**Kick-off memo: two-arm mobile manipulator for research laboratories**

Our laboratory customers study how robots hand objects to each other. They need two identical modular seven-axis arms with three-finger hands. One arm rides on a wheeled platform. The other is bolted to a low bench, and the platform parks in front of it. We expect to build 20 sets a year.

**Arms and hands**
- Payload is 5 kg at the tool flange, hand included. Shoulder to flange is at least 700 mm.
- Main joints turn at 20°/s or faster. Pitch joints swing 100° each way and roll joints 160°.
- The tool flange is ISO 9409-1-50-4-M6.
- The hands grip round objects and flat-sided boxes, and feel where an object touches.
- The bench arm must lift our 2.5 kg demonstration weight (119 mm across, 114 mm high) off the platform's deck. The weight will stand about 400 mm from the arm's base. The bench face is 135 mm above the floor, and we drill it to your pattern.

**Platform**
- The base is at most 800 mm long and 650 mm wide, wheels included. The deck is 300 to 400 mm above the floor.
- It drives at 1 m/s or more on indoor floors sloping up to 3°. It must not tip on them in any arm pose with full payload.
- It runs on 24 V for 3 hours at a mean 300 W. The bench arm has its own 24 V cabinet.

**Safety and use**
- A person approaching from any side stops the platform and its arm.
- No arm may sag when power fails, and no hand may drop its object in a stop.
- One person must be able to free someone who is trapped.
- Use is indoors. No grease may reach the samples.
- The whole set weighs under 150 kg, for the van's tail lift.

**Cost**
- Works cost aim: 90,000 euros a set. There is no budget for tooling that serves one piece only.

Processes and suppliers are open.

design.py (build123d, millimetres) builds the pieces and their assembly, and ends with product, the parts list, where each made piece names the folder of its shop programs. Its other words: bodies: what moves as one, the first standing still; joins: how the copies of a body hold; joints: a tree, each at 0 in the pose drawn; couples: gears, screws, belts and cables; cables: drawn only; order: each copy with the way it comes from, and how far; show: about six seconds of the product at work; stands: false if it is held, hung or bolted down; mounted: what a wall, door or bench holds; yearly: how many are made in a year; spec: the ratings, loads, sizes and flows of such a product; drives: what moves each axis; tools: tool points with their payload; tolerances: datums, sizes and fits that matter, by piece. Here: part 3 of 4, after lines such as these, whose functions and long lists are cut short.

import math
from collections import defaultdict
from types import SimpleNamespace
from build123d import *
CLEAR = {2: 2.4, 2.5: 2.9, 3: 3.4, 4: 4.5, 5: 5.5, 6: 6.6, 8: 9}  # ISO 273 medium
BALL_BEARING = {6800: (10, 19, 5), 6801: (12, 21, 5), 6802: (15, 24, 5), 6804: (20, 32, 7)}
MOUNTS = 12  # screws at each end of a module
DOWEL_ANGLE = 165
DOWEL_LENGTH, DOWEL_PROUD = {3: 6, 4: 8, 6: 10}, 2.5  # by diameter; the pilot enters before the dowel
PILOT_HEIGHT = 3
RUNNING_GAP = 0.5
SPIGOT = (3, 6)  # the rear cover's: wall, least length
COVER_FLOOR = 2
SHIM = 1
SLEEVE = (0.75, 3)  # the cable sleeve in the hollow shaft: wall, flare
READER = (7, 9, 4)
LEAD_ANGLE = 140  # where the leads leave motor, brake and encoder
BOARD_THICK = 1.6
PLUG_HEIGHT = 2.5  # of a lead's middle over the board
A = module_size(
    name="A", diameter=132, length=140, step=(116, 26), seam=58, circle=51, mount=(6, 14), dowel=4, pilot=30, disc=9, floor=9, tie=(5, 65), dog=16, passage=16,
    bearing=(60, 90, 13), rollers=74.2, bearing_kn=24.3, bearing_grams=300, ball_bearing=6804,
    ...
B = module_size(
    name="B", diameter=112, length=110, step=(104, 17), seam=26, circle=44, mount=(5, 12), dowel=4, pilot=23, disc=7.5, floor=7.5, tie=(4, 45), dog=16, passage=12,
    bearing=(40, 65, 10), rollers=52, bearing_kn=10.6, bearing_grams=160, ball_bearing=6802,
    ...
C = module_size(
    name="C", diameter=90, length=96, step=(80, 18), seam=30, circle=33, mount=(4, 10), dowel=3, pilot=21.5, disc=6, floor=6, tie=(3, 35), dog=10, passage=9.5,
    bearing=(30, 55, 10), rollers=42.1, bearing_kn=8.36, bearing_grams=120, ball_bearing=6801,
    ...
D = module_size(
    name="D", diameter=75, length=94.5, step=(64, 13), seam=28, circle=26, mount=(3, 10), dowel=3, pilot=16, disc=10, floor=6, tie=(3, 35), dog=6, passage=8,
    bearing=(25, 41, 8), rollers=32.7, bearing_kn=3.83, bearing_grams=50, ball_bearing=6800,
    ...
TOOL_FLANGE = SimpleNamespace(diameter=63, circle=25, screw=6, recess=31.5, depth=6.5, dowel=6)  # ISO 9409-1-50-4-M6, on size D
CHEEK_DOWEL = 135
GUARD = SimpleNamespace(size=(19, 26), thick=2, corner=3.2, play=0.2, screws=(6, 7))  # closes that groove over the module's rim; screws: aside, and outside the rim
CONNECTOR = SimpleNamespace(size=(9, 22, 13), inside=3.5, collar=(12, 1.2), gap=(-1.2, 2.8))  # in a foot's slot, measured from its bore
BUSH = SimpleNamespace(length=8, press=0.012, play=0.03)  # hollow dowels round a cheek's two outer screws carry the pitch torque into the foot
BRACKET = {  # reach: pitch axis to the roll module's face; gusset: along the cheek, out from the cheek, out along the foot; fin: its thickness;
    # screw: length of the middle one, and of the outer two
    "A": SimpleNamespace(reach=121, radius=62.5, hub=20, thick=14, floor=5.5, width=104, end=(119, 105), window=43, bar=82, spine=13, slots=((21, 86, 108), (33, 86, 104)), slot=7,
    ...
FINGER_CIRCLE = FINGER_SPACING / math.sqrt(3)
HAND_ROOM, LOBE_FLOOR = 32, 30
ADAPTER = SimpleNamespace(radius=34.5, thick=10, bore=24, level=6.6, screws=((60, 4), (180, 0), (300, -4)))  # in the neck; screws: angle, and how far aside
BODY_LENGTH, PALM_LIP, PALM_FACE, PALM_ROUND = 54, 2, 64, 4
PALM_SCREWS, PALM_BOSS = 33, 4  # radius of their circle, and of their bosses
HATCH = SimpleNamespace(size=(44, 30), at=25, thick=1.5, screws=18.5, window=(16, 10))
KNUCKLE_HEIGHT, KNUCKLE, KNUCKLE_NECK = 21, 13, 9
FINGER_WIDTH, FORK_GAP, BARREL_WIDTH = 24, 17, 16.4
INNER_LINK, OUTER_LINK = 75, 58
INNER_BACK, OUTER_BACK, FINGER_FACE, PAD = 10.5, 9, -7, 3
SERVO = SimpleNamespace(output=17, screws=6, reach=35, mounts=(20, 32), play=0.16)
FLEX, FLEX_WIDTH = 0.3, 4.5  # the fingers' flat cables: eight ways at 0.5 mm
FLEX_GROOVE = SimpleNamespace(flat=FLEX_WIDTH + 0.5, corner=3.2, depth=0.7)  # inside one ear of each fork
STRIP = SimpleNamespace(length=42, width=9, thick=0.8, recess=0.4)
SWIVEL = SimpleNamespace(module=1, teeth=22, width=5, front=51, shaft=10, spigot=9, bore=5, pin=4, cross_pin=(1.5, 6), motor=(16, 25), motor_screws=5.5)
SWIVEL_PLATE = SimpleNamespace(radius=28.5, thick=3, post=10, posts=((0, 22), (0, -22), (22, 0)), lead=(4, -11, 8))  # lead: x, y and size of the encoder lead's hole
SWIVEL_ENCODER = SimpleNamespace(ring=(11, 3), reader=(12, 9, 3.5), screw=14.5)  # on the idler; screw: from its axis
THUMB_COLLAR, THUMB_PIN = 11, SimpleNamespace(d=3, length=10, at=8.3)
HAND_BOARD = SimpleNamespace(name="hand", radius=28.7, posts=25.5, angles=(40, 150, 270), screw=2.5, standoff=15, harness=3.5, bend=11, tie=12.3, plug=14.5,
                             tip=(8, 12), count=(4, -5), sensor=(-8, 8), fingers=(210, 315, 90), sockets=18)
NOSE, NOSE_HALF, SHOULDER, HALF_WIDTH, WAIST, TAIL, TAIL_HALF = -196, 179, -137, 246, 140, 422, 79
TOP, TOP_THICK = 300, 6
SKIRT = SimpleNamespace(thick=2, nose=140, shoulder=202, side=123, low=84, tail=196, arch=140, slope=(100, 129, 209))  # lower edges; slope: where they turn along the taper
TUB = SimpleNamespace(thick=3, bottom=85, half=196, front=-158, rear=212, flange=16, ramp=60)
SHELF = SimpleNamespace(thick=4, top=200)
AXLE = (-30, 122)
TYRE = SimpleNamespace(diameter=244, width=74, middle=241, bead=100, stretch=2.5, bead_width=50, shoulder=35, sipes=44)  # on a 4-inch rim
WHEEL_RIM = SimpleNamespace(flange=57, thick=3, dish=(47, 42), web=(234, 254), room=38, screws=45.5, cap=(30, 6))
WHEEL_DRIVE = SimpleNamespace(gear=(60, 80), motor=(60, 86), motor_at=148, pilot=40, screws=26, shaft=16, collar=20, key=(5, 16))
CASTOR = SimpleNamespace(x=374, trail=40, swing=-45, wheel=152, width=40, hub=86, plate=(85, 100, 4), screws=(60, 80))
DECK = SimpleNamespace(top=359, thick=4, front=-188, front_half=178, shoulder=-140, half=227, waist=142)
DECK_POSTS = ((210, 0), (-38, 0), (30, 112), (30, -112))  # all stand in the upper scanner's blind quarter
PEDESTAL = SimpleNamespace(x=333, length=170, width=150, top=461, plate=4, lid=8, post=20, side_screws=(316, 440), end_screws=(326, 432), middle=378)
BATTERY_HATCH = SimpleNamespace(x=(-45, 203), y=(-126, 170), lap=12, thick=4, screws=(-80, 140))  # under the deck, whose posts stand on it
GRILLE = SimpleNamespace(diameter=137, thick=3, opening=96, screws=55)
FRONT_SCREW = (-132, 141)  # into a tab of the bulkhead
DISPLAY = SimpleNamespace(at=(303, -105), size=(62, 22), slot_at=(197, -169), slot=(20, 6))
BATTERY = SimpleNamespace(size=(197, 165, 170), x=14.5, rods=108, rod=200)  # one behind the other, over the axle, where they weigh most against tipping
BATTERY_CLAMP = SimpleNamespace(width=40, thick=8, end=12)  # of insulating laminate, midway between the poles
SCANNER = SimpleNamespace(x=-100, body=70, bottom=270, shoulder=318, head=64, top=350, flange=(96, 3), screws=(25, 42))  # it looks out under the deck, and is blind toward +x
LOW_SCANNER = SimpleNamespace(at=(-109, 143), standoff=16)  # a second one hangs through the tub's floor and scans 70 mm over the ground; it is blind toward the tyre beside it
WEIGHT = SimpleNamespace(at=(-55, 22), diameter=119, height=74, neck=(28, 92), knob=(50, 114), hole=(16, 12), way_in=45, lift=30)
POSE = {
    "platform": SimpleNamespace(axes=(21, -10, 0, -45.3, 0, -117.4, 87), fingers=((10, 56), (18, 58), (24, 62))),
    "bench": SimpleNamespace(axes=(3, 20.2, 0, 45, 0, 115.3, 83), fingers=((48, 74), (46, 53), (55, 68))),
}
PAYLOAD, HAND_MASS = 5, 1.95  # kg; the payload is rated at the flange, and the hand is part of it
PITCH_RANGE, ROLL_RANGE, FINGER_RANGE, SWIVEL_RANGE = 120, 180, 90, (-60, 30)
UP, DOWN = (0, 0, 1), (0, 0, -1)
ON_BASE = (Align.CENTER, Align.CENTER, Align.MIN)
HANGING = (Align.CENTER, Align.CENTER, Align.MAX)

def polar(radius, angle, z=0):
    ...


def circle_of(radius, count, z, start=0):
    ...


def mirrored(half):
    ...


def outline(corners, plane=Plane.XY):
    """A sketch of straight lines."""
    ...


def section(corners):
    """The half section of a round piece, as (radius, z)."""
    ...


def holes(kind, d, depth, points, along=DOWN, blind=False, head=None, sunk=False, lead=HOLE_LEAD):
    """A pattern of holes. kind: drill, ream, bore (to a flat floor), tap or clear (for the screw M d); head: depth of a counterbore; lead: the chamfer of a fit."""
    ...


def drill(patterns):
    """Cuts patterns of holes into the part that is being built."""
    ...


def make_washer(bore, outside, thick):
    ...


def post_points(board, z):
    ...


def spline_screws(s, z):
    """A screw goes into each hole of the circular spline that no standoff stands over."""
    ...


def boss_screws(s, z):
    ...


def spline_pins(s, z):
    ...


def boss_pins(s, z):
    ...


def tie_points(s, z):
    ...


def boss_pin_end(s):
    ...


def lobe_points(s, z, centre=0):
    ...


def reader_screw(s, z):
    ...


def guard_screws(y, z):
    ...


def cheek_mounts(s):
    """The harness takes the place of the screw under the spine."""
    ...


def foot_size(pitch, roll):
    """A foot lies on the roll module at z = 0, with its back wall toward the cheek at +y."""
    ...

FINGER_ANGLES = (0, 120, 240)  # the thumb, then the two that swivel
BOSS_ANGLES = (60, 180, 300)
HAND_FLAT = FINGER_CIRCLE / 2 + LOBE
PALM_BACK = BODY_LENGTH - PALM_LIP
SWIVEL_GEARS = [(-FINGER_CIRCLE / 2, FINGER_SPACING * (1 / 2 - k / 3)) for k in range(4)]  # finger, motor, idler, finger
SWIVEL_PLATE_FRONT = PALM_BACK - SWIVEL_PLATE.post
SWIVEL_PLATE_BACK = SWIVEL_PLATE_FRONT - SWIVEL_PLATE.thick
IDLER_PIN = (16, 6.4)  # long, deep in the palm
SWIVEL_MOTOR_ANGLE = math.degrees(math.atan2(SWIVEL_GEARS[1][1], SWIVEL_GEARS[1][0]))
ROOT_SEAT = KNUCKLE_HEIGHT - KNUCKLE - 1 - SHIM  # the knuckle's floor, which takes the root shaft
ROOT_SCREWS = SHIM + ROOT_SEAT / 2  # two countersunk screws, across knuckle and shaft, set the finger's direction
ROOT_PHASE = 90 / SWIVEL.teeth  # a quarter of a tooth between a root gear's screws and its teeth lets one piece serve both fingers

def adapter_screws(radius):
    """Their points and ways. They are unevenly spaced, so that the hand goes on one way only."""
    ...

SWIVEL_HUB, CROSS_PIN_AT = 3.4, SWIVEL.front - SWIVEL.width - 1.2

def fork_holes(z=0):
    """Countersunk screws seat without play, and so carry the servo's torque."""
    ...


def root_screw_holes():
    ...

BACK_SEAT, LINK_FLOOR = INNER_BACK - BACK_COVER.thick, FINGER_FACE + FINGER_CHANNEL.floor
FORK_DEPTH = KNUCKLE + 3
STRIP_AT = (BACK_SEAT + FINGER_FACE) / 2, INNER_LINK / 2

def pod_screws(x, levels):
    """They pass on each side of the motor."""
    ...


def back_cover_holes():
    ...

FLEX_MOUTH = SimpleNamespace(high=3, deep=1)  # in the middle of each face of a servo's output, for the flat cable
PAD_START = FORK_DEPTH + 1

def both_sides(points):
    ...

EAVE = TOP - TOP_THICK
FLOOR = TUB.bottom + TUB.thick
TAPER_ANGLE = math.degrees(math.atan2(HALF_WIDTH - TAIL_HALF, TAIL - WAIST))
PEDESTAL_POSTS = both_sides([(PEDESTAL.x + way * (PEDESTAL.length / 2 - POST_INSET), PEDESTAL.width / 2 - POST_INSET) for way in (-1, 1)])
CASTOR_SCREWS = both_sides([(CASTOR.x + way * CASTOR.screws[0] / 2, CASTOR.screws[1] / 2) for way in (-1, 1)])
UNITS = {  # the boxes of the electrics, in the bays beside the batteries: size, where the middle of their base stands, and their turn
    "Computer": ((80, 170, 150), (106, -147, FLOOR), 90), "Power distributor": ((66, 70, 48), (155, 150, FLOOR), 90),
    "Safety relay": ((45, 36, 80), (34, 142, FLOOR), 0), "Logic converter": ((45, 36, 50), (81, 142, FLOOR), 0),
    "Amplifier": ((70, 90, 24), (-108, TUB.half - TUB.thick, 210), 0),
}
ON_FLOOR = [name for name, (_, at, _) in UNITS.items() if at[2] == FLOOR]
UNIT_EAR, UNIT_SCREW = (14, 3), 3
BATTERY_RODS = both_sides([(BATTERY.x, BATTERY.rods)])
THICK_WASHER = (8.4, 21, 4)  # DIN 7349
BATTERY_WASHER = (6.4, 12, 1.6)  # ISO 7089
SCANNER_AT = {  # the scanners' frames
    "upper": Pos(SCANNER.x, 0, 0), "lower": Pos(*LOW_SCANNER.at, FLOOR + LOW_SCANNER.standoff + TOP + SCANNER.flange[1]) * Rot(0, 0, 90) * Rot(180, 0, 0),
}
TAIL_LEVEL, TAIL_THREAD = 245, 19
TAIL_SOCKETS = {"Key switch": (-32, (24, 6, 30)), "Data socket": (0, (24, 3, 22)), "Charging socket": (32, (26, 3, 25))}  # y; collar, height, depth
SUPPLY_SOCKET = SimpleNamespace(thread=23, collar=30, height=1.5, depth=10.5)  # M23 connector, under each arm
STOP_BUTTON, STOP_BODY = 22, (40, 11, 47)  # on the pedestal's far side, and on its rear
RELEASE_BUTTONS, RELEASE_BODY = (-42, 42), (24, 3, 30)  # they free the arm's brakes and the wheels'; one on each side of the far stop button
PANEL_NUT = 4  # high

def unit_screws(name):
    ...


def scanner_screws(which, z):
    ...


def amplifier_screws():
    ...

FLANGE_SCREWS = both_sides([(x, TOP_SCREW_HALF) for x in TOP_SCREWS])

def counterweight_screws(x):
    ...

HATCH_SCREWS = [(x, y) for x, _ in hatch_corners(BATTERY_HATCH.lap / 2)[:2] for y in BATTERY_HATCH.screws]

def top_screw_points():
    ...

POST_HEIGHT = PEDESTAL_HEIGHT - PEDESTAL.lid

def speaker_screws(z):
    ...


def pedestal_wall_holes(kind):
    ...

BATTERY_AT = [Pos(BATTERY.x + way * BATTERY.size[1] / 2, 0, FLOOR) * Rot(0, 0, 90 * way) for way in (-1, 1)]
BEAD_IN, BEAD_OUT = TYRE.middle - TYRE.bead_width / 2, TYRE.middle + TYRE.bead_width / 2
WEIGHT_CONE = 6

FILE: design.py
def weight_section():
    body, neck, knob = WEIGHT.diameter / 2, WEIGHT.neck[0] / 2, WEIGHT.knob[0] / 2
    floor = WEIGHT.knob[1] - WEIGHT.hole[1]
    return [(0, 0), (body, 0, 2), (body, WEIGHT.height, 2.5), (neck, WEIGHT.height + WEIGHT_CONE), (neck, WEIGHT.neck[1]), (knob, WEIGHT.neck[1], 2), (knob, WEIGHT.knob[1], 2.5),
            (WEIGHT.hole[0] / 2, WEIGHT.knob[1], 0.8), (WEIGHT.hole[0] / 2, floor), (0, floor)]


def make_weight():
    with BuildPart() as weight:
        revolve(section(weight_section()), Axis.Z)
    return weight.part


# ------------------------------------------------------------------ platform: bought units
def make_tyre():
    bead, crown, half, round_off = (TYRE.bead - TYRE.stretch) / 2, TYRE.diameter / 2, TYRE.width / 2, TYRE.shoulder
    with BuildPart() as tyre:
        with BuildSketch(Plane.XZ):
            with BuildLine():
                for side in (1, -1):
                    Line((bead, side * TYRE.bead_width / 2), (WHEEL_RIM.flange + 0.5, side * TYRE.bead_width / 2))
                    TangentArc((crown - round_off, side * half), (WHEEL_RIM.flange + 0.5, side * TYRE.bead_width / 2), tangent=(-1, 0))
                    TangentArc((crown - round_off, side * half), (crown, side * (half - round_off)), tangent=(1, 0))
                Line((bead, -TYRE.bead_width / 2), (bead, TYRE.bead_width / 2))
                Line((crown, round_off - half), (crown, half - round_off))
            make_face()
            with Locations((crown, 0), (crown - 6, 22), (crown - 6, -22)):
                Rectangle(8, 2.5, mode=Mode.SUBTRACT)
        revolve(axis=Axis.Z)
        sipe = Box(19, 3, 9, mode=Mode.PRIVATE)
        for side, lean, shift in ((1, 18, 0), (-1, 18, 0.5), (1, 52, 0.5), (-1, 52, 0)):
            seat = Pos(crown - round_off, 0, side * (half - round_off)) * Rot(0, -side * lean, 0) * Pos(round_off + 1, 0, 0) * Rot(0, 90, 0)
            add([Rot(0, 0, 360 * (k + shift) / TYRE.sipes) * seat * sipe for k in range(TYRE.sipes)], mode=Mode.SUBTRACT)
    return tyre.part


def wheel_drive_holes():
    return [holes("tap", 5, 10, circle_of(WHEEL_DRIVE.screws, 4, TUB.half - TUB.thick, 45), blind=True)]


def make_wheel_drive_case():
    """The motor stands upright on the gearbox, along -y."""
    face, (square, length) = TUB.half - TUB.thick, WHEEL_DRIVE.gear
    with BuildPart() as case:
        with BuildSketch(Plane.XY.offset(face)):
            RectangleRounded(square, square, 5)
        extrude(amount=-length)
        with Locations((0, 0, face)):
            Cylinder(WHEEL_DRIVE.pilot / 2, TUB.thick + 2, align=ON_BASE)
        with BuildSketch(Plane.XZ.offset(square / 2 - 5)):
            with Locations((0, WHEEL_DRIVE.motor_at)):
                RectangleRounded(WHEEL_DRIVE.motor[0], WHEEL_DRIVE.motor[0], 8)
        extrude(amount=WHEEL_DRIVE.motor[1] + 5)
        drill([holes("drill", WHEEL_DRIVE.collar + 0.1, 40, [(0, 0, TUB.half + 2)]), *wheel_drive_holes()])
    return case.part


def wheel_shaft_holes():
    return [holes("tap", 6, 16, [(0, 0, WHEEL_RIM.web[1] - 0.5)], blind=True)]


def make_wheel_drive_shaft():
    collar, shaft, (back, web) = WHEEL_DRIVE.collar / 2, WHEEL_DRIVE.shaft / 2 - 0.01, WHEEL_RIM.web
    with BuildPart() as output:
        revolve(section([(0, TUB.half - 37), (collar, TUB.half - 37), (collar, back), (shaft, back), (shaft, web - 0.5, 0.5), (0, web - 0.5)]), Axis.Z)
        with BuildSketch(Plane.YZ.offset(shaft - 3)):  # its parallel key, DIN 6885 A
            with Locations((0, (back + web) / 2)):
                SlotOverall(WHEEL_DRIVE.key[1], WHEEL_DRIVE.key[0] - 0.02, rotation=90)
        extrude(amount=WHEEL_DRIVE.key[0])
        drill(wheel_shaft_holes())
    return output.part


CASTOR_TOP = SHELF.top - SHELF.thick
CASTOR_CROWN = CASTOR_TOP - 22
CASTOR_AXLE = 6  # radius


def make_castor_plate():
    with BuildPart() as plate:
        with BuildSketch(Plane.XY.offset(CASTOR_TOP)):
            RectangleRounded(*CASTOR.plate[:2], 8)
            with Locations(*((x - CASTOR.x, y) for x, y in CASTOR_SCREWS)):
                Circle(CLEAR[6] / 2, mode=Mode.SUBTRACT)
        extrude(amount=-CASTOR.plate[2])
        with Locations((0, 0, CASTOR_TOP)):
            Cylinder(32, 12, align=HANGING)
            Cylinder(10, CASTOR_TOP - CASTOR_CROWN + 4, align=HANGING)
    return plate.part


def make_castor_fork():
    axle, half = CASTOR.wheel / 2, CASTOR.width / 2 + 3
    with BuildPart() as fork:
        legs = [(-30, CASTOR_CROWN), (32, CASTOR_CROWN), (CASTOR.trail - 2, axle + 30), (CASTOR.trail + 14, axle - 12, 8), (CASTOR.trail - 18, axle - 12, 8)]
        extrude(outline(legs, Plane.XZ), amount=half + 3, both=True)
        with Locations((0, 0, CASTOR_CROWN - 4)):
            Box(4 * CASTOR.trail, 2 * half, CASTOR.wheel, align=HANGING, mode=Mode.SUBTRACT)
            Cylinder(34, CASTOR_TOP - CASTOR_CROWN - 8.2, align=ON_BASE)
        with Locations((CASTOR.trail, 0, axle)):
            Cylinder(CASTOR_AXLE, 2 * half + 10, rotation=(90, 0, 0))
        drill([holes("drill", 20.1, 30, [(0, 0, CASTOR_TOP)])])
    return fork.part


def make_castor_hub():
    rim, half = CASTOR.hub / 2, CASTOR.width / 2
    side = [(CASTOR_AXLE + 0.05, half + 2.7), (14, half + 2.7), (16, half - 8), (rim - 10, half - 8), (rim - 6, half - 3), (rim, half - 3)]
    with BuildPart() as hub:
        revolve(section(mirrored(side)), Axis.Z)
    return hub.part


def make_castor_tyre():
    with BuildPart() as tyre:
        with BuildSketch(Plane.XZ):
            with Locations(((CASTOR.wheel + CASTOR.hub) / 4 - 5, 0)):
                RectangleRounded((CASTOR.wheel - CASTOR.hub) / 2 + 10, CASTOR.width, 17)
            Rectangle(CASTOR.hub, 2 * CASTOR.width, mode=Mode.SUBTRACT)
        revolve(axis=Axis.Z)
    return tyre.part


BATTERY_POLES = ((-70, 40), (70, 40))  # minus, plus
POLE, POLE_HEIGHT, POLE_SCREW = 16, 10, 6
TERMINAL_FUSE = (20, 10)  # diameter, height; on each plus pole, under the cable's lug
BATTERY_LEAD = 6
BOOT = SimpleNamespace(wall=2, grip=0.3, spout=18, room=8)  # grip: on the radius; room: over the lug


def pole_holes():
    return [holes("tap", POLE_SCREW, 12, [(x, y, BATTERY.size[2] + POLE_HEIGHT) for x, y in BATTERY_POLES], blind=True)]


def make_battery():
    with BuildPart() as battery:
        with BuildSketch():
            RectangleRounded(*BATTERY.size[:2], 5)
        extrude(amount=BATTERY.size[2])
        with Locations(*((x, y, BATTERY.size[2]) for x, y in BATTERY_POLES)):
            Cylinder(POLE / 2, POLE_HEIGHT, align=ON_BASE)
        drill(pole_holes())
        with Locations((0, 0, BATTERY.size[2])):  # the carrying handle, sunk in the lid
            Box(100, 70, 28, align=HANGING, mode=Mode.SUBTRACT)
            Box(100, 16, 8, align=HANGING)
    return battery.part


def make_terminal_fuse():
    return make_washer(CLEAR[POLE_SCREW], *TERMINAL_FUSE)


def make_boot(diameter, height):
    """It is pulled over a pole, or over a pole and its fuse, down to the battery's lid at z = 0. The cable leaves along x."""
    bore, top, level = diameter / 2 - BOOT.grip, height + BOOT.room, height + BATTERY_LEAD / 2
    with BuildPart() as boot:
        revolve(section([(0, 0), (bore + BOOT.wall, 0), (bore + BOOT.wall, top + BOOT.wall, 1.5), (0, top + BOOT.wall)]), Axis.Z)
        for radius, mode in ((BATTERY_LEAD / 2 + 1.5, Mode.ADD), (BATTERY_LEAD / 2 + 0.1, Mode.SUBTRACT)):
            with BuildSketch(Plane.YZ):
                with Locations((0, level)):
                    Circle(radius)
            extrude(amount=BOOT.spout, mode=mode)
        Cylinder(bore, top, align=ON_BASE, mode=Mode.SUBTRACT)
    return boot.part


def make_laser_scanner():
    s = SCANNER
    with BuildPart() as scanner:
        with BuildSketch(Plane.XY.offset(s.bottom)):
            RectangleRounded(s.body, s.body, 5)
        extrude(amount=s.shoulder - s.bottom)
        with BuildSketch(Plane.XY.offset(TOP)):
            RectangleRounded(s.body, s.flange[0], 5)
        extrude(amount=s.flange[1])
        revolve(section([(0, s.shoulder), (s.head / 2 - 6, s.shoulder), (s.head / 2, s.top - 5), (s.head / 2, s.top, 1.5), (0, s.top)]), Axis.Z)
        drill([holes("clear", 4, s.flange[1], [(x - s.x, y, z) for x, y, z in scanner_screws("upper", TOP)], UP)])
    return scanner.part


def make_unit(name):
    """A box of the electrics, with two screw ears and cooling grooves."""
    size = UNITS[name][0]
    with BuildPart() as unit:
        Box(*size, align=ON_BASE)
        Box(0.6 * size[0], size[1] + 2 * UNIT_EAR[0], UNIT_EAR[1], align=ON_BASE)
        with Locations((0, 0, size[2] / 2)):
            with GridLocations(size[0], size[1] / 8, 2, 6):
                Box(5, size[1] / 16, 0.7 * size[2], mode=Mode.SUBTRACT)
        drill([holes("clear", UNIT_SCREW, UNIT_EAR[1], [(0, side * (size[1] + UNIT_EAR[0]) / 2, UNIT_EAR[1]) for side in (-1, 1)])])
    return unit.part


def make_display():
    with BuildPart() as display:
        with BuildSketch():
            RectangleRounded(*DISPLAY.size, 1)
        extrude(amount=TOP_THICK)
        Box(DISPLAY.size[0] + 10, DISPLAY.size[1] + 8, 10, align=HANGING)
    return display.part


def make_loudspeaker():
    """z = 0 bears on the inside of the pedestal's wall."""
    with BuildPart() as speaker:
        revolve(section([(0, -14), (14, -16), (46, 0), (60, 0), (60, -2), (48, -2), (28, -20), (28, -35, 2), (0, -35)]), Axis.Z)
        drill([holes("clear", 4, 2, circle_of(GRILLE.screws, 4, 0, 45))])
    return speaker.part


def make_grille():
    # the fine mesh is drawn closed
    with BuildPart() as grille:
        revolve(section([(0, 0), (GRILLE.diameter / 2, 0), (GRILLE.diameter / 2, GRILLE.thick, 1.5), (0, GRILLE.thick)]), Axis.Z)
    return grille.part


def make_panel_body(d, collar, height, depth):
    """A part that is held in one panel hole: z = 0 is the panel's front."""
    with BuildPart() as body:
        revolve(section([(0, -depth), (d / 2 - 1, -depth), (d / 2 - 1, -14), (d / 2, -14), (d / 2, 0), (collar / 2, 0), (collar / 2, height, 1), (0, height)]), Axis.Z)
    return body.part


def make_tail_socket(name):
    return make_panel_body(TAIL_THREAD, *TAIL_SOCKETS[name][1])


def make_supply_socket():
    """Sunk, for the plug that comes up through the bench or the pedestal."""
    s = SUPPLY_SOCKET
    with BuildPart() as socket:
        revolve(section([(0, -s.depth), (s.thread / 2, -s.depth), (s.thread / 2, 0), (s.collar / 2, 0), (s.collar / 2, s.height, 0.5), (9, s.height, 0.5), (9, 3 - s.depth), (0, 3 - s.depth)]), Axis.Z)
    return socket.part


def make_stop_head():
    with BuildPart() as head:
        revolve(section([(0, 11), (10, 11), (10, 20), (20, 22, 1), (20, 35, 3), (0, 39)]), Axis.Z)
    return head.part


# ------------------------------------------------------------------ where everything sits
PLACES, BODIES = defaultdict(list), {"frame": []}
JOINS, JOINTS, COUPLES, DRIVES, CABLES, TOOLS, MOUNTED = [], [], [], [], [], [], []
SCREWS = {}
FLIP = Rot(180, 0, 0)
BEND = 3.1  # a cable's bends, in diameters
HARNESS, LEAD, POWER, FLEX_BROWN = "#b9b7bd plastic", "black rubber", "red plastic", "#8a5a1e plastic"


def point(frame, p=(0, 0, 0)):
    return [round(v, 3) for v in (frame * Pos(p)).position]


def direction(frame, way):
    return [round(v, 6) for v in ((frame * Pos(way)).position - frame.position).normalized()]


def upright(at, x, z):
    return Plane(at, x_dir=x, z_dir=z).location


def place(name, at, body):
    """Sets one more copy of a piece, and gives its name."""
    PLACES[name].append(at)
    BODIES.setdefault(body, []).append(f"{name}-{len(PLACES[name])}")
    return BODIES[body][-1]


def pair(unit, halves, at, bodies):
    """The two parts of a bought unit that moves."""
    return [place(f"{unit} {half}", at, body) for half, body in zip(halves, bodies)]


def join(how, first, *others):
    JOINS.extend([first, other, how] for other in others)


def hinge(name, on, moves, frame, axis=UP, **more):
    JOINTS.append({"name": name, "type": "hinge", "on": on, "moves": moves, "at": point(frame), "axis": direction(frame, axis), **more})


def cable(d, finish, *through):
    """through: (body, frame, point, direction), from one end to the other."""
    CABLES.append({"d": d, "finish": finish, "through": [[body, point(frame, p), direction(frame, way)] for body, frame, p, way in through]})


def bent(body, frame, d, *corners):
    """Straight runs between corners, joined by bends that a cable of this size takes."""
    corners = [Vector(corner) for corner in corners]
    ways = [(b - a).normalized() for a, b in zip(corners, corners[1:])]
    through = [(body, frame, corners[0], ways[0])]
    for corner, before, after in zip(corners[1:], ways, ways[1:]):
        setback = BEND * d * math.tan(math.radians(before.get_angle(after)) / 2)
        through += [(body, frame, corner - before * setback, before), (body, frame, corner + after * setback, after)]
    return [*through, (body, frame, corners[-1], ways[-1])]


def backward(through):
    return [(body, frame, p, -Vector(way)) for body, frame, p, way in reversed(through)]


class Bench:
    """A run of assembly steps. Ways and points are given in the frame of the step."""

    def __init__(self, name):
        self.name, self.steps = name, []

    def put(self, copies, frame, way, travel, then=None):
        """then: a second move, in the product's frame, that leads out of a corner."""
        step, way = {"put": [copies] if isinstance(copies, str) else copies}, direction(frame, way)
        self.steps.append({**step, "path": [[v * travel for v in way], list(then)]} if then else {**step, "from": way, "travel": round(travel)})
        return copies

    def fit(self, name, at, body, way=UP, travel=40):
        return self.put(place(name, at, body), at, way, travel)

    def take(self, other, frame, way, travel, then=None):
        self.steps.append({"group": other.name, "steps": other.steps})
        self.put("@" + other.name, frame, way, travel, then)

    def screws(self, d, length, frame, points, body, along=DOWN, sunk=False, travel=0, then=None):
        """travel: where it is more than the screw's length."""
        name = f"{'Countersunk screw' if sunk else 'Cap screw'} M{d}x{length}, thread lock"
        SCREWS[name] = f"ISO10642 M{d}x{length} 10.9" if sunk else f"ISO4762 M{d}x{length} 12.9"
        self.put([place(name, frame * Plane(p, z_dir=-Vector(along)).location, body) for p in points], frame, -Vector(along), travel or length + 5, then)

    def dowel(self, d, length, at, body, *into):
        join("press", self.fit(f"Dowel {d}x{length}", at, body, UP, length + 5), *into)

    def mount_dowel(self, d, face, body, into):
        """face: the frame of its hole's mouth, with z out of the metal."""
        self.dowel(d, DOWEL_LENGTH[d], face * Pos(0, 0, DOWEL_PROUD - DOWEL_LENGTH[d]), body, into)

    def cable_tie(self, board, at, body, onto):
        """at: the frame of the board."""
        tie = place(f"Cable tie {board.name}", at * Pos(-board.tie, 0, 0), body)
        self.steps.append({"put": [tie], "in_place": "tied"})
        join("tie", tie, onto)


def lead_out(s, z, side):
    """Where a lead leaves the motor, the brake or the encoder, and its way out."""
    x, y, _ = polar(s.motor[0] / 2 - 1, side * LEAD_ANGLE)
    return (s.offset + x, y, z), (x, y, 0)

def module(s, name, m, out, fixed, moving, limits):
    """One rotary module, built on a bench of its own. m: the housing's frame; out: the output side's."""
    bench, spline_set, gear_set, plate_set, motor_set = (Bench(f"{name} {part}") for part in ("module", "circular spline", "input gear", "motor plate", "motor"))
    gear, rotor, n = f"{name} input", f"{name} rotor", s.name
    reach, ball = s.length + 10, f"Ball bearing {s.ball_bearing}"
    rings = ("inner ring", "outer ring")

    housing = bench.fit(f"Housing {n}", m, fixed)
    join("press", housing, bench.fit(f"Lip seal {n}", m, fixed))
    bench.put([place(f"Main bearing {n} inner ring", out, moving), place(f"Main bearing {n} outer ring", m, fixed)], m, DOWN, reach)
    flange = bench.fit(f"Output flange {n}", out, moving)
    bench.fit(f"Bearing clamp {n}", out, moving, DOWN, reach)
    for p in boss_pins(s, boss_pin_end(s)) if s.pin else ():
        bench.dowel(*s.pin, out * Pos(p) * FLIP, moving, flange)
    bench.fit(f"Spline seat {n}", m, fixed, DOWN, reach)
    flexspline = bench.fit(f"Flexspline {n}", out, moving, DOWN, reach)
    bench.fit(f"Centre tube {n}", out, moving, DOWN, reach)
    bench.screws(*s.boss_screw, out, boss_screws(s, s.boss_back - s.collar), moving, UP)
    join("glue", flange, bench.fit(f"Cable sleeve {n}", out, moving, UP, reach))
    if s.pin:
        spline = spline_set.fit(f"Circular spline {n}", m, fixed)
        for p in spline_pins(s, s.spline_back + s.pin[1] / 2):
            spline_set.dowel(*s.pin, m * Pos(p) * FLIP, fixed, spline)
        bench.take(spline_set, m, DOWN, reach)
    else:
        bench.fit(f"Circular spline {n}", m, fixed, DOWN, reach)

    wheel = gear_set.fit(f"Hollow gear {n}", m, gear)
    generator = gear_set.fit(f"Wave generator {n}", m, gear)
    join("glue", wheel, generator)
    join("press", wheel, gear_set.put(pair(ball, rings, m * Pos(0, 0, s.gear_back), (moving, gear)), m, DOWN, 20)[1])
    gear_set.fit(f"Bearing spacer {s.tube}", m * Pos(0, 0, s.gear_back + s.race_width), moving, UP, 30)
    join("press", wheel, gear_set.put(pair(ball, rings, m * Pos(0, 0, s.spline_front - s.race_width), (moving, gear)), m, UP, 20)[1])
    bench.take(gear_set, m, DOWN, reach)
    bench.fit(f"Shim ring {s.tube}", m * Pos(0, 0, s.plate_front), moving, DOWN, reach)
    plate = plate_set.fit(f"Motor plate {n}", m, fixed)
    join("press", plate, plate_set.put(pair(ball, rings, m * Pos(0, 0, s.plate_back + RUNNING_GAP), (moving, fixed)), m, DOWN, 20)[1])
    bench.take(plate_set, m, DOWN, reach)
    bench.screws(*s.spline_screw, m, spline_screws(s, s.plate_back + s.spline_screw[0] + 0.2), fixed, UP)
    bench.fit(f"Output encoder {n} ring", out, moving, DOWN, reach)
    bench.fit(f"Output encoder {n} reader", m, fixed, DOWN, reach)
    bench.screws(2.5, 8, m, [reader_screw(s, s.plate_back - READER[2])], fixed, UP)

    axis = lambda z: m * Pos(s.offset, 0, z)
    shaft = lambda z: axis(z) * Rot(0, 0, 180 + 180 / s.pinion_teeth)  # a gap of the pinion faces the wheel
    motor = motor_set.put([place(f"Motor {n} stator", axis(s.plate_back), fixed), place(f"Motor {n} rotor", shaft(s.plate_back), rotor)], m, UP, 10)
    pinion = motor_set.fit(f"Pinion {n}", shaft(s.gear_back - 0.5), rotor)
    brake = motor_set.put([place(f"Brake {n} magnet", axis(s.motor_back), fixed), place(f"Brake {n} disc", shaft(s.motor_back), rotor)], m, DOWN, 20)
    magnet = motor_set.fit(f"Motor encoder {n} magnet", shaft(s.brake_back), rotor, DOWN, 10)
    join("glue", motor[1], pinion, brake[1], magnet)
    bench.take(motor_set, m, DOWN, reach)
    bench.fit(f"Motor encoder {n} reader", axis(s.brake_back), fixed, DOWN, reach)
    bench.screws(*s.motor_screw, m, lobe_points(s, s.brake_back - s.ear, s.offset), fixed, UP)

    board = s.board
    bench.put([place(f"Standoff M{board.screw}x{s.standoff}", m * Pos(p) * FLIP, fixed) for p in post_points(board, s.plate_back)], m, DOWN, reach)
    electronics = bench.fit(f"Drive board {board.name}", m * Pos(0, 0, s.board_back), fixed, DOWN, reach)
    bench.screws(board.screw, 6, m, post_points(board, s.board_back), fixed, UP)
    bench.cable_tie(board, m * Pos(0, 0, s.board_back), fixed, electronics)
    closure = Bench(f"{name} cover")
    cover = closure.fit(f"Rear cover {n}", m, fixed)
    closure.fit(f"Cover O-ring {n}", m * Pos(0, 0, s.seam + SPIGOT[1] / 2), fixed, UP, s.spigot_end - s.seam + 10)
    if name.endswith("axis 1"):
        panel_part("Supply socket", m * Pos(0, 0, -PILOT_HEIGHT) * FLIP, SUPPLY_SOCKET.thread, PILOT_HEIGHT + COVER_FLOOR, closure)
    else:
        join("press", cover, closure.fit(f"Cover grommet {board.name}", m, fixed, UP, s.spigot_end + 15))
    bench.take(closure, m, DOWN, reach)
    bench.screws(*s.tie, m, tie_points(s, s.tie[0] + 0.2), fixed, UP)
    if name == "bench axis 1":
        MOUNTED.append(cover)
    else:
        bench.mount_dowel(s.dowel, m * Pos(polar(s.circle, DOWEL_ANGLE)) * FLIP, fixed, cover)
    if s is D:
        bench.mount_dowel(TOOL_FLANGE.dowel, out * Pos(TOOL_FLANGE.circle, 0, s.length), moving, flange)
    else:
        bench.mount_dowel(s.dowel, out * Pos(polar(s.circle, DOWEL_ANGLE, s.length)), moving, flange)

    hinge(name, fixed, moving, m * Pos(0, 0, s.bearing_front), range=limits)
    hinge(gear, moving, gear, m * Pos(0, 0, s.gear_front))  # it runs on the centre tube, and so turns once more against the output than against the housing
    hinge(rotor, fixed, rotor, axis(s.plate_back))
    COUPLES.append({"follows": gear, "drive": name, "ratio": -s.reduction - 1, "between": [generator, flexspline], "unit": True})
    COUPLES.append({"follows": rotor, "drive": gear, "ratio": -s.ratio / (s.reduction + 1), "between": [pinion, wheel]})
    DRIVES.append({"joint": name, "by": motor, "rated": s.rated, "peak": s.peak, "speed": s.speed, "brake": True})

    x, y = board.tip
    front, back = s.board_front + PLUG_HEIGHT, s.board_back - PLUG_HEIGHT
    motor_leads = max(s.motor_back + 2, front)
    for d, z, side, level in ((s.motor_lead, motor_leads, 1, front), (1.2, motor_leads, -1, front), (1.2, s.brake_back + 2.5, 1, back), (1.2, s.brake_back - s.ear / 2, -1, back)):
        cable(d, LEAD, (fixed, m, (x - 3, side * y, level), (1, 0, 0)), *backward([(fixed, m, *lead_out(s, z, side))]))
    cable(1.2, LEAD, (fixed, m, (*board.sensor, front), UP), (fixed, m, (reader_screw(s, 0)[0] + 1, -READER[1] / 2, s.plate_back - READER[2] / 2), (0, 1, 0)))
    over, under = s.board_front + s.harness / 2 + 0.1, s.board_back - s.harness / 2 - 0.1
    bench.inlet = [(fixed, m, (-x, 0, under), (-1, 0, 0)) for x in (board.bend, board.plug)]
    bench.outlet = [*((fixed, m, (-x, 0, over), (1, 0, 0)) for x in (board.plug, board.bend)), (fixed, m, (0, 0, over + board.bend), UP), (moving, out, (0, 0, s.cup_bottom), UP)]
    return bench


def fit_foot(bench, pitch, roll, at, body):
    f, b = foot_size(pitch, roll), BRACKET[pitch.name]
    foot = bench.fit(f"Foot {pitch.name}{roll.name}", at, body)
    bench.screws(*roll.mount, at, circle_of(roll.circle, MOUNTS, f.floor, 15), body)
    for x, y in b.screws[::2]:
        join("press", foot, bench.fit(f"Hollow dowel {pitch.name}", at * Pos(x, f.face - BUSH.length / 2, b.reach - y) * Rot(-90, 0, 0), body, UP, 15))
    join("clamp", bench.fit("Harness connector", at * Pos(0, roll.pilot, f.cable), body, UP, 25), foot)


def fit_cheek(bench, name, s, at, body):
    """The module's lead is laid in the groove and the guard screwed over it before the cheek goes on."""
    cheek, seat = Bench(name), at * Pos(0, s.radius, GUARD.play)
    cheek.fit(f"Cheek {s.name}", at, body)
    cheek.fit("Cable guard", seat, body, DOWN, 45)
    cheek.screws(2, 6, seat, guard_screws(0, 0), body, UP, sunk=True)
    bench.take(cheek, at, UP, 60)


def cheek_screws(bench, s, cheek, body):
    b, d = BRACKET[s.name], s.mount[0]
    for length, points in zip(b.screw, (b.screws[1:2], b.screws[::2])):
        bench.screws(d, length, cheek, [(x, y, b.thick - d) for x, y in points], body)


def bracket_harness(pitch, roll, foot, cheek, body, from_roll, into_pitch):
    """The two modules' leads meet at the connector in the foot. The pitch module's is laid sideways into the groove under the cheek's spine, so that no plug has to pass a hole."""
    b, f, plug, bend = BRACKET[pitch.name], foot_size(pitch, roll), roll.pilot - CONNECTOR.inside, BEND * roll.harness
    cable(roll.harness, HARNESS, *from_roll, (body, foot, (0, 0, f.cable - bend), UP), (body, foot, (0, bend, f.cable), (0, 1, 0)), (body, foot, (0, plug, f.cable), (0, 1, 0)))
    d = pitch.harness
    level, aside, bend = PILOT_HEIGHT + d / 2 + 1, (d - pitch.passage) / 2 + SLEEVE[0] + 0.2, BEND * d
    cable(d, HARNESS, (body, foot, (0, plug + CONNECTOR.size[1], f.cable), (0, 1, 0)), (body, cheek, (0, b.eye, level - bend), UP), (body, cheek, (0, b.eye - bend, level), (0, -1, 0)),
          (body, cheek, (0, aside + bend, level), (0, -1, 0)), (body, cheek, (0, aside, level - bend), DOWN), *into_pitch)


def arm(side, base):
    """Seven modules, six brackets and a hand. Gives the first module's bench, and the steps that follow it."""
    pose, rest, sizes = POSE[side], Bench(f"{side} arm"), (A, A, B, B, C, C, D)
    link = lambda k: f"{side} link {k}" if k else "frame"
    on_foot, on_cheek = Rot(0, 0, -90 - DOWEL_ANGLE), Rot(0, 0, 90 + CHEEK_DOWEL - DOWEL_ANGLE)

    def roll_module(k, rear, housing):
        s, turned = sizes[k], rear * Rot(0, 0, pose.axes[k])
        return module(s, f"{side} axis {k + 1}", housing, turned if s is D else turned * on_foot, link(k), link(k + 1), [-ROLL_RANGE - pose.axes[k], ROLL_RANGE - pose.axes[k]]), turned * Pos(0, 0, s.length)

    first, face = roll_module(0, base, base)
    cable(A.harness, HARNESS, (link(0), base, (0, 0, SUPPLY_SOCKET.depth - PILOT_HEIGHT), UP), *first.inlet)
    before = first
    for k in (1, 3, 5):
        lower, s, upper, b = sizes[k - 1], sizes[k], sizes[k + 1], BRACKET[sizes[k].name]
        near, far, half = link(k), link(k + 1), s.length / 2
        centre = face * Pos(0, 0, b.reach)
        swung = centre * Rot(0, pose.axes[k], 0)
        rear_cheek, front_cheek = centre * Pos(0, half, 0) * Rot(-90, 0, 0), swung * Pos(0, -half, 0) * Rot(90, 0, 0)
        upper_foot = swung * Pos(0, 0, b.reach) * FLIP

        fit_foot(rest, s, lower, face, near)
        fit_cheek(rest, f"{side} axis {k + 1} rear cheek", s, rear_cheek, near)
        cheek_screws(rest, s, rear_cheek, near)
        housing = rear_cheek * Rot(0, 0, 90 + CHEEK_DOWEL) * FLIP * Rot(0, 0, -DOWEL_ANGLE)
        pitch = module(s, f"{side} axis {k + 1}", housing, front_cheek * Pos(0, 0, -s.length) * on_cheek, near, far, [pose.axes[k] - PITCH_RANGE, pose.axes[k] + PITCH_RANGE])
        rest.take(pitch, housing, UP, s.length)
        rest.screws(*s.mount, rear_cheek, cheek_mounts(s), near)
        fit_cheek(rest, f"{side} axis {k + 1} front cheek", s, front_cheek, far)
        rest.screws(*s.mount, front_cheek, cheek_mounts(s), far)

        after, next_face = roll_module(k + 1, upper_foot * FLIP, upper_foot * Rot(0, 0, -90) * FLIP * Rot(0, 0, -DOWEL_ANGLE))
        fit_foot(after, s, upper, upper_foot, far)
        rest.take(after, upper_foot, (0, -1, 0), BUSH.length / 2 + 1, then=60 * Vector(direction(upper_foot, DOWN)))
        cheek_screws(rest, s, front_cheek, far)
        bracket_harness(s, lower, face, rear_cheek, near, before.outlet, pitch.inlet)
        bracket_harness(s, upper, upper_foot, front_cheek, far, backward(after.inlet), backward(pitch.outlet))
        before, face = after, next_face
    hand(side, face, link(7), rest, before.outlet)
    return first, rest


def finger(name, root, angles, body, bench, feed):
    """A knuckle, two links and their two servos; root: the knuckle's frame; feed: its flat cable, up to the root shaft."""
    inner, outer = f"{name} inner link", f"{name} outer link"
    first = root * Pos(0, 0, KNUCKLE_HEIGHT) * Rot(0, angles[0], 0)
    second = first * Pos(0, 0, INNER_LINK) * Rot(0, -angles[1], 0)
    link, forks = bench.fit("Finger inner link", first, inner), []
    for joint, fork, at, axis, pod, other, way, angle, torque in (
            (f"{name} root", "Finger knuckle", root, root * Pos(0, 0, KNUCKLE_HEIGHT), first, body, DOWN, -angles[0], 2.1),
            (f"{name} middle", "Finger outer link", second, second, first * Pos(0, 0, INNER_LINK) * FLIP, outer, UP, angles[1], 1.4)):
        servo = bench.put([place("Knuckle servo case", pod, inner), place("Knuckle servo output", axis * Rot(-90, 0, 0), other)], first, (1, 0, 0), 30)
        bench.screws(2, 6, pod, pod_screws(FINGER_FACE, SERVO.mounts), inner, (1, 0, 0), sunk=True)
        forks.append(bench.fit(fork, at, other, way, 40))
        for ear in fork_holes():
            bench.screws(2, 8, axis, ear.points, other, ear.along, sunk=True)
        hinge(joint, *((body, inner) if way == DOWN else (inner, outer)), axis, (0, -1, 0), range=[-FINGER_RANGE - angle, FINGER_RANGE - angle])
        DRIVES.append({"joint": joint, "by": servo[::way[2]], "rated": torque, "peak": 1.5 * torque, "speed": 210})
    for kind, holder, at, on in (("inner", link, first, inner), ("outer", forks[1], second, outer)):
        join("glue", holder, bench.fit(f"Tactile pad {kind}", at * Pos(FINGER_FACE, 0, PAD_START), on, (-1, 0, 0), 10))
    for side in (1, -1):
        seat = Plane((STRIP_AT[0], side * (FINGER_WIDTH / 2 - STRIP.thick), STRIP_AT[1]), x_dir=UP, z_dir=(0, side, 0))
        join("glue", link, bench.fit("Finger side cover", first * seat.location, inner, UP, 10))
    seat = first * upright((BACK_SEAT, 0, INNER_LINK / 2), UP, (1, 0, 0))
    bench.fit("Finger back cover", seat, inner, UP, 10)
    bench.screws(2, 5, seat, back_cover_holes()[0].points, inner, sunk=True)
    lane, middle = (LINK_FLOOR + BACK_SEAT) / 2, INNER_LINK / 2
    floor, ear, socket = SHIM + ROOT_SEAT + 0.4, (FORK_GAP + FLEX_GROOVE.depth) / 2, (FORK_GAP - SERVO.play) / 2 - FLEX_MOUTH.deep
    cable(FLEX, FLEX_BROWN, *feed, *bent(body, root, FLEX, (0, 0, ROOT_SCREWS), (0, 0, floor), (0, ear, floor), (0, ear, KNUCKLE_HEIGHT), (0, socket, KNUCKLE_HEIGHT)))
    cable(1.5, LEAD, (inner, first, (lane, 5, SERVO.reach), UP), (inner, first, (lane, 5, INNER_LINK - SERVO.reach), UP))
    cable(FLEX, FLEX_BROWN, *bent(inner, first, FLEX, (lane, 0, SERVO.reach), (lane, 0, middle), (FINGER_FACE, 0, middle)))
    floor, under_pad = FORK_DEPTH - 0.6, FINGER_FACE - 1
    cable(FLEX, FLEX_BROWN, *bent(outer, second, FLEX, (0, socket, 0), (0, ear, 0), (0, ear, floor), (0, 0, floor), (under_pad, 0, floor), (under_pad, 0, PAD_START)))


def hand(side, h, body, steps, harness):
    """h: the frame of the tool flange. The hand is built and tried as a unit, plugged in through its open neck, and slipped over the adapter."""
    steps.fit("Hand adapter", h, body)
    steps.screws(TOOL_FLANGE.screw, 12, h, circle_of(TOOL_FLANGE.circle, 4, ADAPTER.thick - TOOL_FLANGE.screw - 0.2, 45), body, travel=40)

    unit, bench, carrier = (Bench(f"{side} {part}") for part in ("hand", "palm", "swivel drive"))
    palm = bench.fit("Palm", h, body)
    bodies = [f"{side} finger 2 knuckle", f"{side} swivel pinion", f"{side} swivel idler", f"{side} finger 3 knuckle"]
    names = [f"{side} swivel", *bodies[1:]]
    first, last = (angle + ROOT_PHASE for angle in FINGER_ANGLES[1:])
    seats = [h * Pos(*centre) * Rot(0, 0, turn) for centre, turn in zip(SWIVEL_GEARS, (first, last, first, last))]
    bench.dowel(THUMB_PIN.d, THUMB_PIN.length, h * Pos(FINGER_CIRCLE + THUMB_PIN.at, 0, PALM_BACK + THUMB_PIN.length / 2) * FLIP, body, palm)
    shafts = [bench.fit("Thumb post", h * Pos(FINGER_CIRCLE, 0, 0), body, DOWN)]
    join("press", palm, shafts[0])
    for k in (0, 3):
        width, race = BALL_BEARING[6800][2], lambda z, way: bench.put(pair("Ball bearing 6800", ("inner ring", "outer ring"), seats[k] * Pos(0, 0, z), (bodies[k], body)), h, way, 15)[1]
        join("press", palm, race(PALM_BACK, DOWN))
        bench.fit("Bearing spacer 10", seats[k] * Pos(0, 0, PALM_BACK + width), bodies[k], UP, 15)
        join("press", palm, race(PALM_FACE - width, UP))
        shafts.append(bench.fit("Finger root gear", seats[k], bodies[k], DOWN))
    bench.dowel(SWIVEL.pin, IDLER_PIN[0], seats[2] * Pos(0, 0, PALM_BACK + IDLER_PIN[1]) * FLIP, body, palm)
    idler = bench.fit("Swivel idler", seats[2], bodies[2], DOWN, 20)
    join("glue", idler, bench.fit("Swivel encoder ring", seats[2], bodies[2], DOWN, 10))
    bench.put([place("Standoff M2.5x10", h * Pos(x, y, PALM_BACK) * FLIP, body) for x, y in SWIVEL_PLATE.posts], h, DOWN, 20)

    carrier.fit("Swivel plate", h * Pos(0, 0, SWIVEL_PLATE_BACK), body)
    motor = carrier.put([place("Swivel motor case", h * Pos(*SWIVEL_GEARS[1], SWIVEL_PLATE_BACK), body), place("Swivel motor shaft", seats[1] * Pos(0, 0, SWIVEL_PLATE_BACK), bodies[1])], h, DOWN, 20)
    x, y = SWIVEL_GEARS[1]
    carrier.screws(2, 6, h, [(x, y + way * SWIVEL.motor_screws, SWIVEL_PLATE_FRONT) for way in (1, -1)], body)
    pinion = carrier.fit("Swivel pinion", seats[1], bodies[1], UP, 20)
    carrier.dowel(*SWIVEL.cross_pin, seats[1] * Pos(0, -SWIVEL.cross_pin[1] / 2, CROSS_PIN_AT) * Rot(-90, 0, 0), bodies[1], pinion, motor[1])
    reader = h * Pos(*SWIVEL_GEARS[2], SWIVEL_PLATE_FRONT)
    carrier.fit("Swivel encoder reader", reader, body, UP, 20)
    carrier.screws(2.5, 6, reader, [(SWIVEL_ENCODER.screw, 0, SWIVEL_ENCODER.reader[2])], body)
    bench.take(carrier, h, DOWN, 30)
    bench.screws(2.5, 8, h, [(x, y, SWIVEL_PLATE_BACK) for x, y in SWIVEL_PLATE.posts], body, UP)
    size, board = HAND_BOARD, h * Rot(0, 0, SWIVEL_MOTOR_ANGLE)
    level = SWIVEL_PLATE_BACK - size.standoff - BOARD_THICK
    bench.put([place(f"Standoff M2.5x{size.standoff}", board * Pos(p) * FLIP, body) for p in post_points(size, SWIVEL_PLATE_BACK)], h, DOWN, 20)
    electronics = bench.fit("Hand board", board * Pos(0, 0, level), body, DOWN, 30)
    bench.screws(2.5, 6, board, post_points(size, level), body, UP)
    bench.cable_tie(size, board * Pos(0, 0, level), body, electronics)

    gears = [shafts[1], pinion, idler, shafts[2]]
    limits = {0: {"range": list(SWIVEL_RANGE)}, 3: {"range": [-angle for angle in reversed(SWIVEL_RANGE)]}}  # the two fingers turn against each other
    for k, name in enumerate(names):
        hinge(name, body, bodies[k], seats[k] * Pos(0, 0, PALM_BACK), DOWN, **limits.get(k, {}))
        COUPLES.extend([{"follows": name, "drive": names[k - 1], "ratio": -1, "between": [gears[k], gears[k - 1]]}] if k else [])
    DRIVES.append({"joint": names[0], "by": motor, "rated": 0.5, "peak": 0.75, "speed": 80})
    front, back = level + BOARD_THICK + PLUG_HEIGHT, level - PLUG_HEIGHT
    for k, (angle, on) in enumerate(zip(FINGER_ANGLES, (body, bodies[0], bodies[3]))):
        root, digit = h * Rot(0, 0, angle) * Pos(FINGER_CIRCLE, 0, PALM_FACE), Bench(f"{side} finger {k + 1}")
        bench.fit("Shim ring 10", root, on, UP, 15)
        lane, low = LOBE_FLOOR + 3, level + BOARD_THICK + 1  # a loop behind the socket gives the swivel its slack
        feed = [*bent(body, board * Rot(0, 0, size.fingers[k]), 1, (size.sockets, 0, low), (size.sockets - 5, 0, low), (size.sockets - 5, 0, lane), (size.sockets, 0, lane)),
                *bent(body, h * Rot(0, 0, angle), 1, (FINGER_CIRCLE - 5, 0, lane), (FINGER_CIRCLE, 0, lane), (FINGER_CIRCLE, 0, SWIVEL.front))]
        finger(digit.name, root, POSE[side].fingers[k], on, digit, feed)
        bench.take(digit, h, UP, 20)
        for screw in root_screw_holes():
            bench.screws(2, 10, root, screw.points, on, screw.along, sunk=True)

    unit.fit("Hand body", h, body)
    hatch = h * Plane((-HAND_FLAT, 0, HATCH.at), x_dir=(0, 1, 0), z_dir=(-1, 0, 0)).location
    unit.fit("Hand cover", hatch, body, UP, 10)
    unit.screws(2.5, 6, hatch, [(x, 0, HATCH.thick) for x in (-HATCH.screws, HATCH.screws)], body)
    unit.take(bench, h, UP, 45)
    unit.screws(3, 12, h, [polar(PALM_SCREWS, angle, PALM_FACE - 3.2) for angle in BOSS_ANGLES], body, travel=2 * KNUCKLE_HEIGHT + INNER_LINK + OUTER_LINK)
    steps.take(unit, h, UP, 30)
    for points, along in adapter_screws(HAND_FLAT):
        steps.screws(3, 10, h, points, body, along, sunk=True)

    # The harness makes one turn in the neck: slack for the last axis, and for holding the hand off while it is plugged in.
    r, loop, under = size.bend, ADAPTER.thick + 3, level - size.harness / 2 - 0.1
    turn = [((0, 0, loop - r), UP), ((-r, 0, loop), (-1, 0, 0)), ((-2 * r, -r, loop), (0, -1, 0)), ((-r, -2 * r, loop), (1, 0, 0)), ((0, -2 * r, loop + 1), (1, 0, 0.15)),
            ((r, -r, loop + 3.5), (0, 1, 0.15)), ((0, 0, under - 1), (-1, 0, 0.15)), ((-r, 0, under), (-1, 0, 0)), ((-size.plug, 0, under), (-1, 0, 0))]
    cable(size.harness, HARNESS, *harness, *((body, board, p, way) for p, way in turn))
    shaft = Vector(math.hypot(*SWIVEL_GEARS[1]), 0)
    for d, (x, y), z, angle in ((1.5, size.tip, front, 135), (1.2, size.tip, back, 135), (1.2, size.count, front, 200)):  # phases, Hall sensors, motor encoder
        cable(d, LEAD, (body, board, (x - 3, y, z), (1, 0, 0)), (body, board, shaft + Vector(polar(SWIVEL.motor[0] / 2, angle, z)), polar(-1, angle)))
    end, middle = SWIVEL_ENCODER.ring[0] / 2 + SWIVEL_ENCODER.reader[0], SWIVEL_ENCODER.reader[2] / 2
    cable(1.2, LEAD, *bent(body, reader, 1.2, (end, 0, middle), (end + 4, 0, middle), (end + 4, 0, -SWIVEL_PLATE.thick - 2)), (body, board, (*size.sensor, front), DOWN))
    TOOLS.append({"on": palm, "at": point(h, (0, 0, PALM_FACE)), "payload_kg": PAYLOAD - HAND_MASS})


def wheel(side, steps):
    name = f"{'right' if side > 0 else 'left'} wheel"
    w, bench = Plane((AXLE[0], 0, AXLE[1]), x_dir=(side, 0, 0), z_dir=(0, side, 0)).location, Bench(name)
    drive = pair("Wheel drive", ("case", "shaft"), w, ("frame", name))
    steps.steps.append({"put": drive, "path": [[0, -side * 86, 0], [0, 0, 250]]})
    steps.screws(5, 12, w, circle_of(WHEEL_DRIVE.screws, 4, TUB.half, 45), "frame")
    bench.fit("Wheel rim", w, name)
    bench.put(place("Tyre", w * Pos(0, 0, TYRE.middle), name), w, DOWN, 90)
    bench.fit("Rim ring", w * Pos(0, 0, BEAD_IN - WHEEL_RIM.thick), name, DOWN, 50)
    bench.screws(4, 10, w, circle_of(WHEEL_RIM.screws, 4, BEAD_IN - WHEEL_RIM.thick, 45), name, UP)
    steps.take(bench, w, UP, 100)
    steps.fit("Hub cap", w * Pos(0, 0, WHEEL_RIM.web[1]), name)
    steps.screws(6, 20, w, [(0, 0, WHEEL_RIM.web[1] + WHEEL_RIM.cap[1])], name, sunk=True)
    hinge(name, "frame", name, w * Pos(0, 0, TUB.half), (0, 0, side))
    DRIVES.append({"joint": name, "by": drive, "rated": 14, "peak": 35, "speed": 560, "brake": True})


def castor(steps):
    pivot = Pos(CASTOR.x, 0, 0)
    fork = pivot * Rot(0, 0, CASTOR.swing)
    axle = fork * Pos(CASTOR.trail, 0, CASTOR.wheel / 2) * Rot(90, 0, 0)
    steps.put([place("Castor plate", pivot, "frame"), place("Castor fork", fork, "castor fork"), *pair("Castor", ("hub", "tyre"), axle, ["castor wheel"] * 2)], pivot, DOWN, 120)
    for x, y in CASTOR_SCREWS:
        steps.screws(6, 14, Location(), [(x, y, CASTOR_TOP - CASTOR.plate[2])], "frame", UP, travel=16 if x > CASTOR.x else 120, then=(120, 0, 0) if x > CASTOR.x else None)
    hinge("castor swivel", "frame", "castor fork", pivot * Pos(0, 0, CASTOR_CROWN))
    hinge("castor wheel", "castor fork", "castor wheel", axle)


def panel_part(name, at, thread, wall, steps):
    steps.fit(name, at, "frame", UP, 60)
    steps.fit(f"Panel nut M{thread}", at * Pos(0, 0, -wall - PANEL_NUT), "frame", DOWN, 45)


def pedestal_wall(kind, x, y, steps):
    """x, y: the way that it faces."""
    at = upright((PEDESTAL.x + x * (PEDESTAL.length / 2 - PEDESTAL.plate), y * (PEDESTAL.width / 2 - PEDESTAL.plate), TOP), (-y, x, 0), (x, y, 0))
    wall = steps if kind == "end" else Bench(f"pedestal {kind} wall")
    middle, plate = at * Pos(0, PEDESTAL.middle - TOP, 0), wall.fit(f"Pedestal {kind} wall", at, "frame", UP, 10)
    if kind == "speaker":
        wall.fit("Loudspeaker", middle, "frame", DOWN)
        wall.screws(4, 6, at, speaker_screws(-2), "frame", UP)
        join("glue", plate, wall.fit("Speaker grille", middle * Pos(0, 0, PEDESTAL.plate), "frame"))
    elif kind != "end":
        button = middle * Pos(0, 0, PEDESTAL.plate)
        panel_part("Stop button", button, STOP_BUTTON, PEDESTAL.plate, wall)
        wall.steps[-2]["put"].append(place("Stop button head", button, "frame"))
        for aside in RELEASE_BUTTONS if kind == "stop" else ():
            panel_part("Brake release button", button * Pos(aside, 0, 0), TAIL_THREAD, PEDESTAL.plate, wall)
    if wall is not steps:
        steps.take(wall, at, UP, 60)
    steps.screws(4, 10, at, pedestal_wall_holes(kind)[0].points, "frame", sunk=True)


# Each battery's minus and plus pole, with x the way that its cable leaves: the leads toward the distributor, the link toward the other battery.
POLES = [[Pos(point(at, (*pole, BATTERY.size[2]))) * Rot(0, 0, turn) for pole, turn in zip(BATTERY_POLES, turns)] for at, turns in zip(BATTERY_AT, ((90, 0), (180, 90)))]


def platform(first_module):
    steps, origin = Bench("platform"), Location()
    tub = steps.fit("Tub", Pos(0, 0, TUB.bottom), "frame")
    shelf = steps.fit("Tail plate", Pos(0, 0, SHELF.top - SHELF.thick), "frame", (1, 0, 0), 220)
    join("weld", tub, *steps.put([place("Weld nut M5", Pos(x, y, EAVE - TUB.thick) * FLIP, "frame") for x, y in FLANGE_SCREWS], origin, DOWN, 20))
    join("weld", shelf, *steps.put([place("Weld nut M6", Pos(x, y, SHELF.top), "frame") for x, y in CASTOR_SCREWS], origin, UP, 20))
    join("weld", tub, steps.fit("Battery frame", Pos(0, 0, FLOOR), "frame", UP, 100))
    front = Bench("bulkhead")
    bulkhead = front.fit("Front bulkhead", upright((TUB.front - TUB.thick, 0, 0), (0, 1, 0), (1, 0, 0)), "frame")
    join("weld", bulkhead, *front.put([place("Weld nut M5", Pos(x, y, EAVE - TUB.thick) * FLIP, "frame") for x, y in both_sides([FRONT_SCREW])], origin, DOWN, 20))
    steps.take(front, origin, (-1, 0, 0), 90)
    join("weld", tub, bulkhead)
    sides = [steps.fit(f"Side skirt {name}", upright((0, hand * HALF_WIDTH, 0), (hand, 0, 0), (0, -hand, 0)), "frame", DOWN, 200) for name, hand in (("right", 1), ("left", -1))]
    nose = steps.fit("Nose skirt", upright((NOSE, 0, 0), (0, 1, 0), (1, 0, 0)), "frame", DOWN, 80)
    tail = upright((TAIL, 0, 0), (0, -1, 0), (-1, 0, 0))
    join("weld", shelf, tub, steps.fit("Tail skirt", tail, "frame", DOWN, 120), *sides)
    join("weld", tub, nose, *sides)
    join("weld", nose, *sides)
    join("weld", "Tail skirt-1", *sides)

    steps.put([place(f"Standoff M4x{LOW_SCANNER.standoff}", Pos(p), "frame") for p in scanner_screws("lower", FLOOR)], origin, UP, 20)
    steps.put(place("Laser scanner", SCANNER_AT["lower"], "frame"), origin, UP, 55, then=(0, -120, 200))
    steps.screws(4, 8, origin, scanner_screws("lower", FLOOR + LOW_SCANNER.standoff + SCANNER.flange[1]), "frame")
    steps.fit("Counterweight", Pos(TUB.front - TUB.thick, 0, 0), "frame", UP, 160)
    steps.screws(8, 20, origin, counterweight_screws(TUB.front), "frame", (-1, 0, 0), travel=65, then=(0, 0, 160))
    for side in (-1, 1):
        wheel(side, steps)
    for name, (y, _) in TAIL_SOCKETS.items():
        panel_part(name, tail * Pos(y, TAIL_LEVEL, 0) * FLIP, TAIL_THREAD, SKIRT.thick, steps)
    for side in (-1, 1):
        x, y, z = UNITS["Amplifier"][1]
        steps.put(place("Amplifier", upright((x, side * y, z), (1, 0, 0), (0, -side, 0)), "frame"), origin, (0, -side, 0), 75, then=(0, 0, 160))
        steps.screws(UNIT_SCREW, 6, origin, [(x, side * (y - UNIT_EAR[1]), z) for x, z in amplifier_screws()], "frame", (0, side, 0), travel=80, then=(0, 0, 160))
    for name in ON_FLOOR:
        _, at, turn = UNITS[name]
        steps.put(place(name, Pos(at) * Rot(0, 0, turn), "frame"), origin, UP, 10, then=(0, -math.copysign(140, at[1]), 220))
        steps.screws(UNIT_SCREW, 6, origin, [(x, y, FLOOR + UNIT_EAR[1]) for x, y in unit_screws(name)], "frame")
    batteries = [steps.fit("Battery", at, "frame", UP, 220) for at in BATTERY_AT]
    steps.put([place("Battery rod", Pos(x, y, TUB.bottom - 8 + BATTERY.rod), "frame") for x, y in BATTERY_RODS], origin, UP, 220)
    steps.put([place("Battery nut", Pos(x, y, TUB.bottom) * FLIP, "frame") for x, y in BATTERY_RODS], origin, DOWN, 20)
    lids = FLOOR + BATTERY.size[2]
    steps.fit("Battery clamp", Pos(BATTERY.x, 0, lids), "frame", UP, 50)
    for name, z in (("Battery washer", 0), ("Battery nut", BATTERY_WASHER[2])):
        steps.put([place(name, Pos(x, y, lids + BATTERY_CLAMP.thick + z), "frame") for x, y in BATTERY_RODS], origin, UP, 40)
    for battery, poles in zip(batteries, POLES):  # each pole is covered before the next is touched
        for plus, pole in enumerate(poles):
            height = POLE_HEIGHT + TERMINAL_FUSE[1] * plus
            under = steps.fit("Terminal fuse", pole * Pos(0, 0, POLE_HEIGHT), "frame", UP, 30) if plus else battery
            steps.screws(POLE_SCREW, height, pole, [(0, 0, height)], "frame")
            join("press", under, steps.fit("Fuse boot" if plus else "Pole boot", pole, "frame", UP, 40))
    steps.put([place("Shelf sleeve", Pos(x, y, SHELF.top), "frame") for x, y in PEDESTAL_POSTS], origin, UP, 100)

    lid = Bench("top plate")
    top = lid.fit("Top plate", Pos(0, 0, EAVE), "frame")
    join("glue", top, lid.fit("Display", Pos(*DISPLAY.at, EAVE) * Rot(0, 0, TAPER_ANGLE), "frame", DOWN, 20))
    steps.take(lid, origin, UP, 40)
    steps.screws(5, 16, origin, [(x, y, TOP) for x, y in top_screw_points()], "frame", sunk=True)
    steps.fit("Laser scanner", SCANNER_AT["upper"], "frame", UP, 60)
    steps.screws(4, 8, origin, scanner_screws("upper", TOP + SCANNER.flange[1]), "frame")
    steps.put([place("Pedestal post", Pos(x, y, TOP), "frame") for x, y in PEDESTAL_POSTS], origin, UP, 20)
    washers = [(x, y, SHELF.top - SHELF.thick - THICK_WASHER[2]) for x, y in PEDESTAL_POSTS]
    steps.put([place("Thick washer", Pos(p), "frame") for p in washers], origin, DOWN, 20)
    steps.screws(8, 120, origin, washers, "frame", UP)
    castor(steps)
    pedestal_wall("end", -1, 0, steps)
    pedestal_wall("rear", 1, 0, steps)
    seat = Pos(PEDESTAL.x, 0, TOP + POST_HEIGHT)
    first_module.fit("Pedestal lid", seat, "frame", DOWN, 20)
    first_module.screws(6, 16, seat, circle_of(A.circle, MOUNTS, 0), "frame", UP)
    steps.take(first_module, origin, UP, 40)
    steps.screws(5, 16, origin, [(x, y, PEDESTAL.top) for x, y in PEDESTAL_POSTS], "frame", sunk=True)
    # The arm is plugged in through the pedestal's open sides, and every lead at its unit through the open hatch.
    pedestal_wall("speaker", 0, -1, steps)
    pedestal_wall("stop", 0, 1, steps)
    hatch = Bench("hatch")
    hatch.fit("Battery hatch", Pos(0, 0, TOP), "frame")
    hatch.put([place("Deck post", Pos(x, y, TOP + BATTERY_HATCH.thick), "frame") for x, y in DECK_POSTS], origin, UP, 20)
    hatch.screws(5, 16, origin, [(x, y, TOP) for x, y in DECK_POSTS], "frame", UP, sunk=True)
    steps.take(hatch, origin, UP, 70)
    steps.screws(4, 10, origin, [(x, y, TOP + BATTERY_HATCH.thick) for x, y in HATCH_SCREWS], "frame")
    steps.fit("Deck", Pos(0, 0, DECK.top - DECK.thick), "frame", UP, 20)
    steps.screws(5, 16, origin, [(x, y, DECK.top) for x, y in DECK_POSTS], "frame", sunk=True)
    return steps
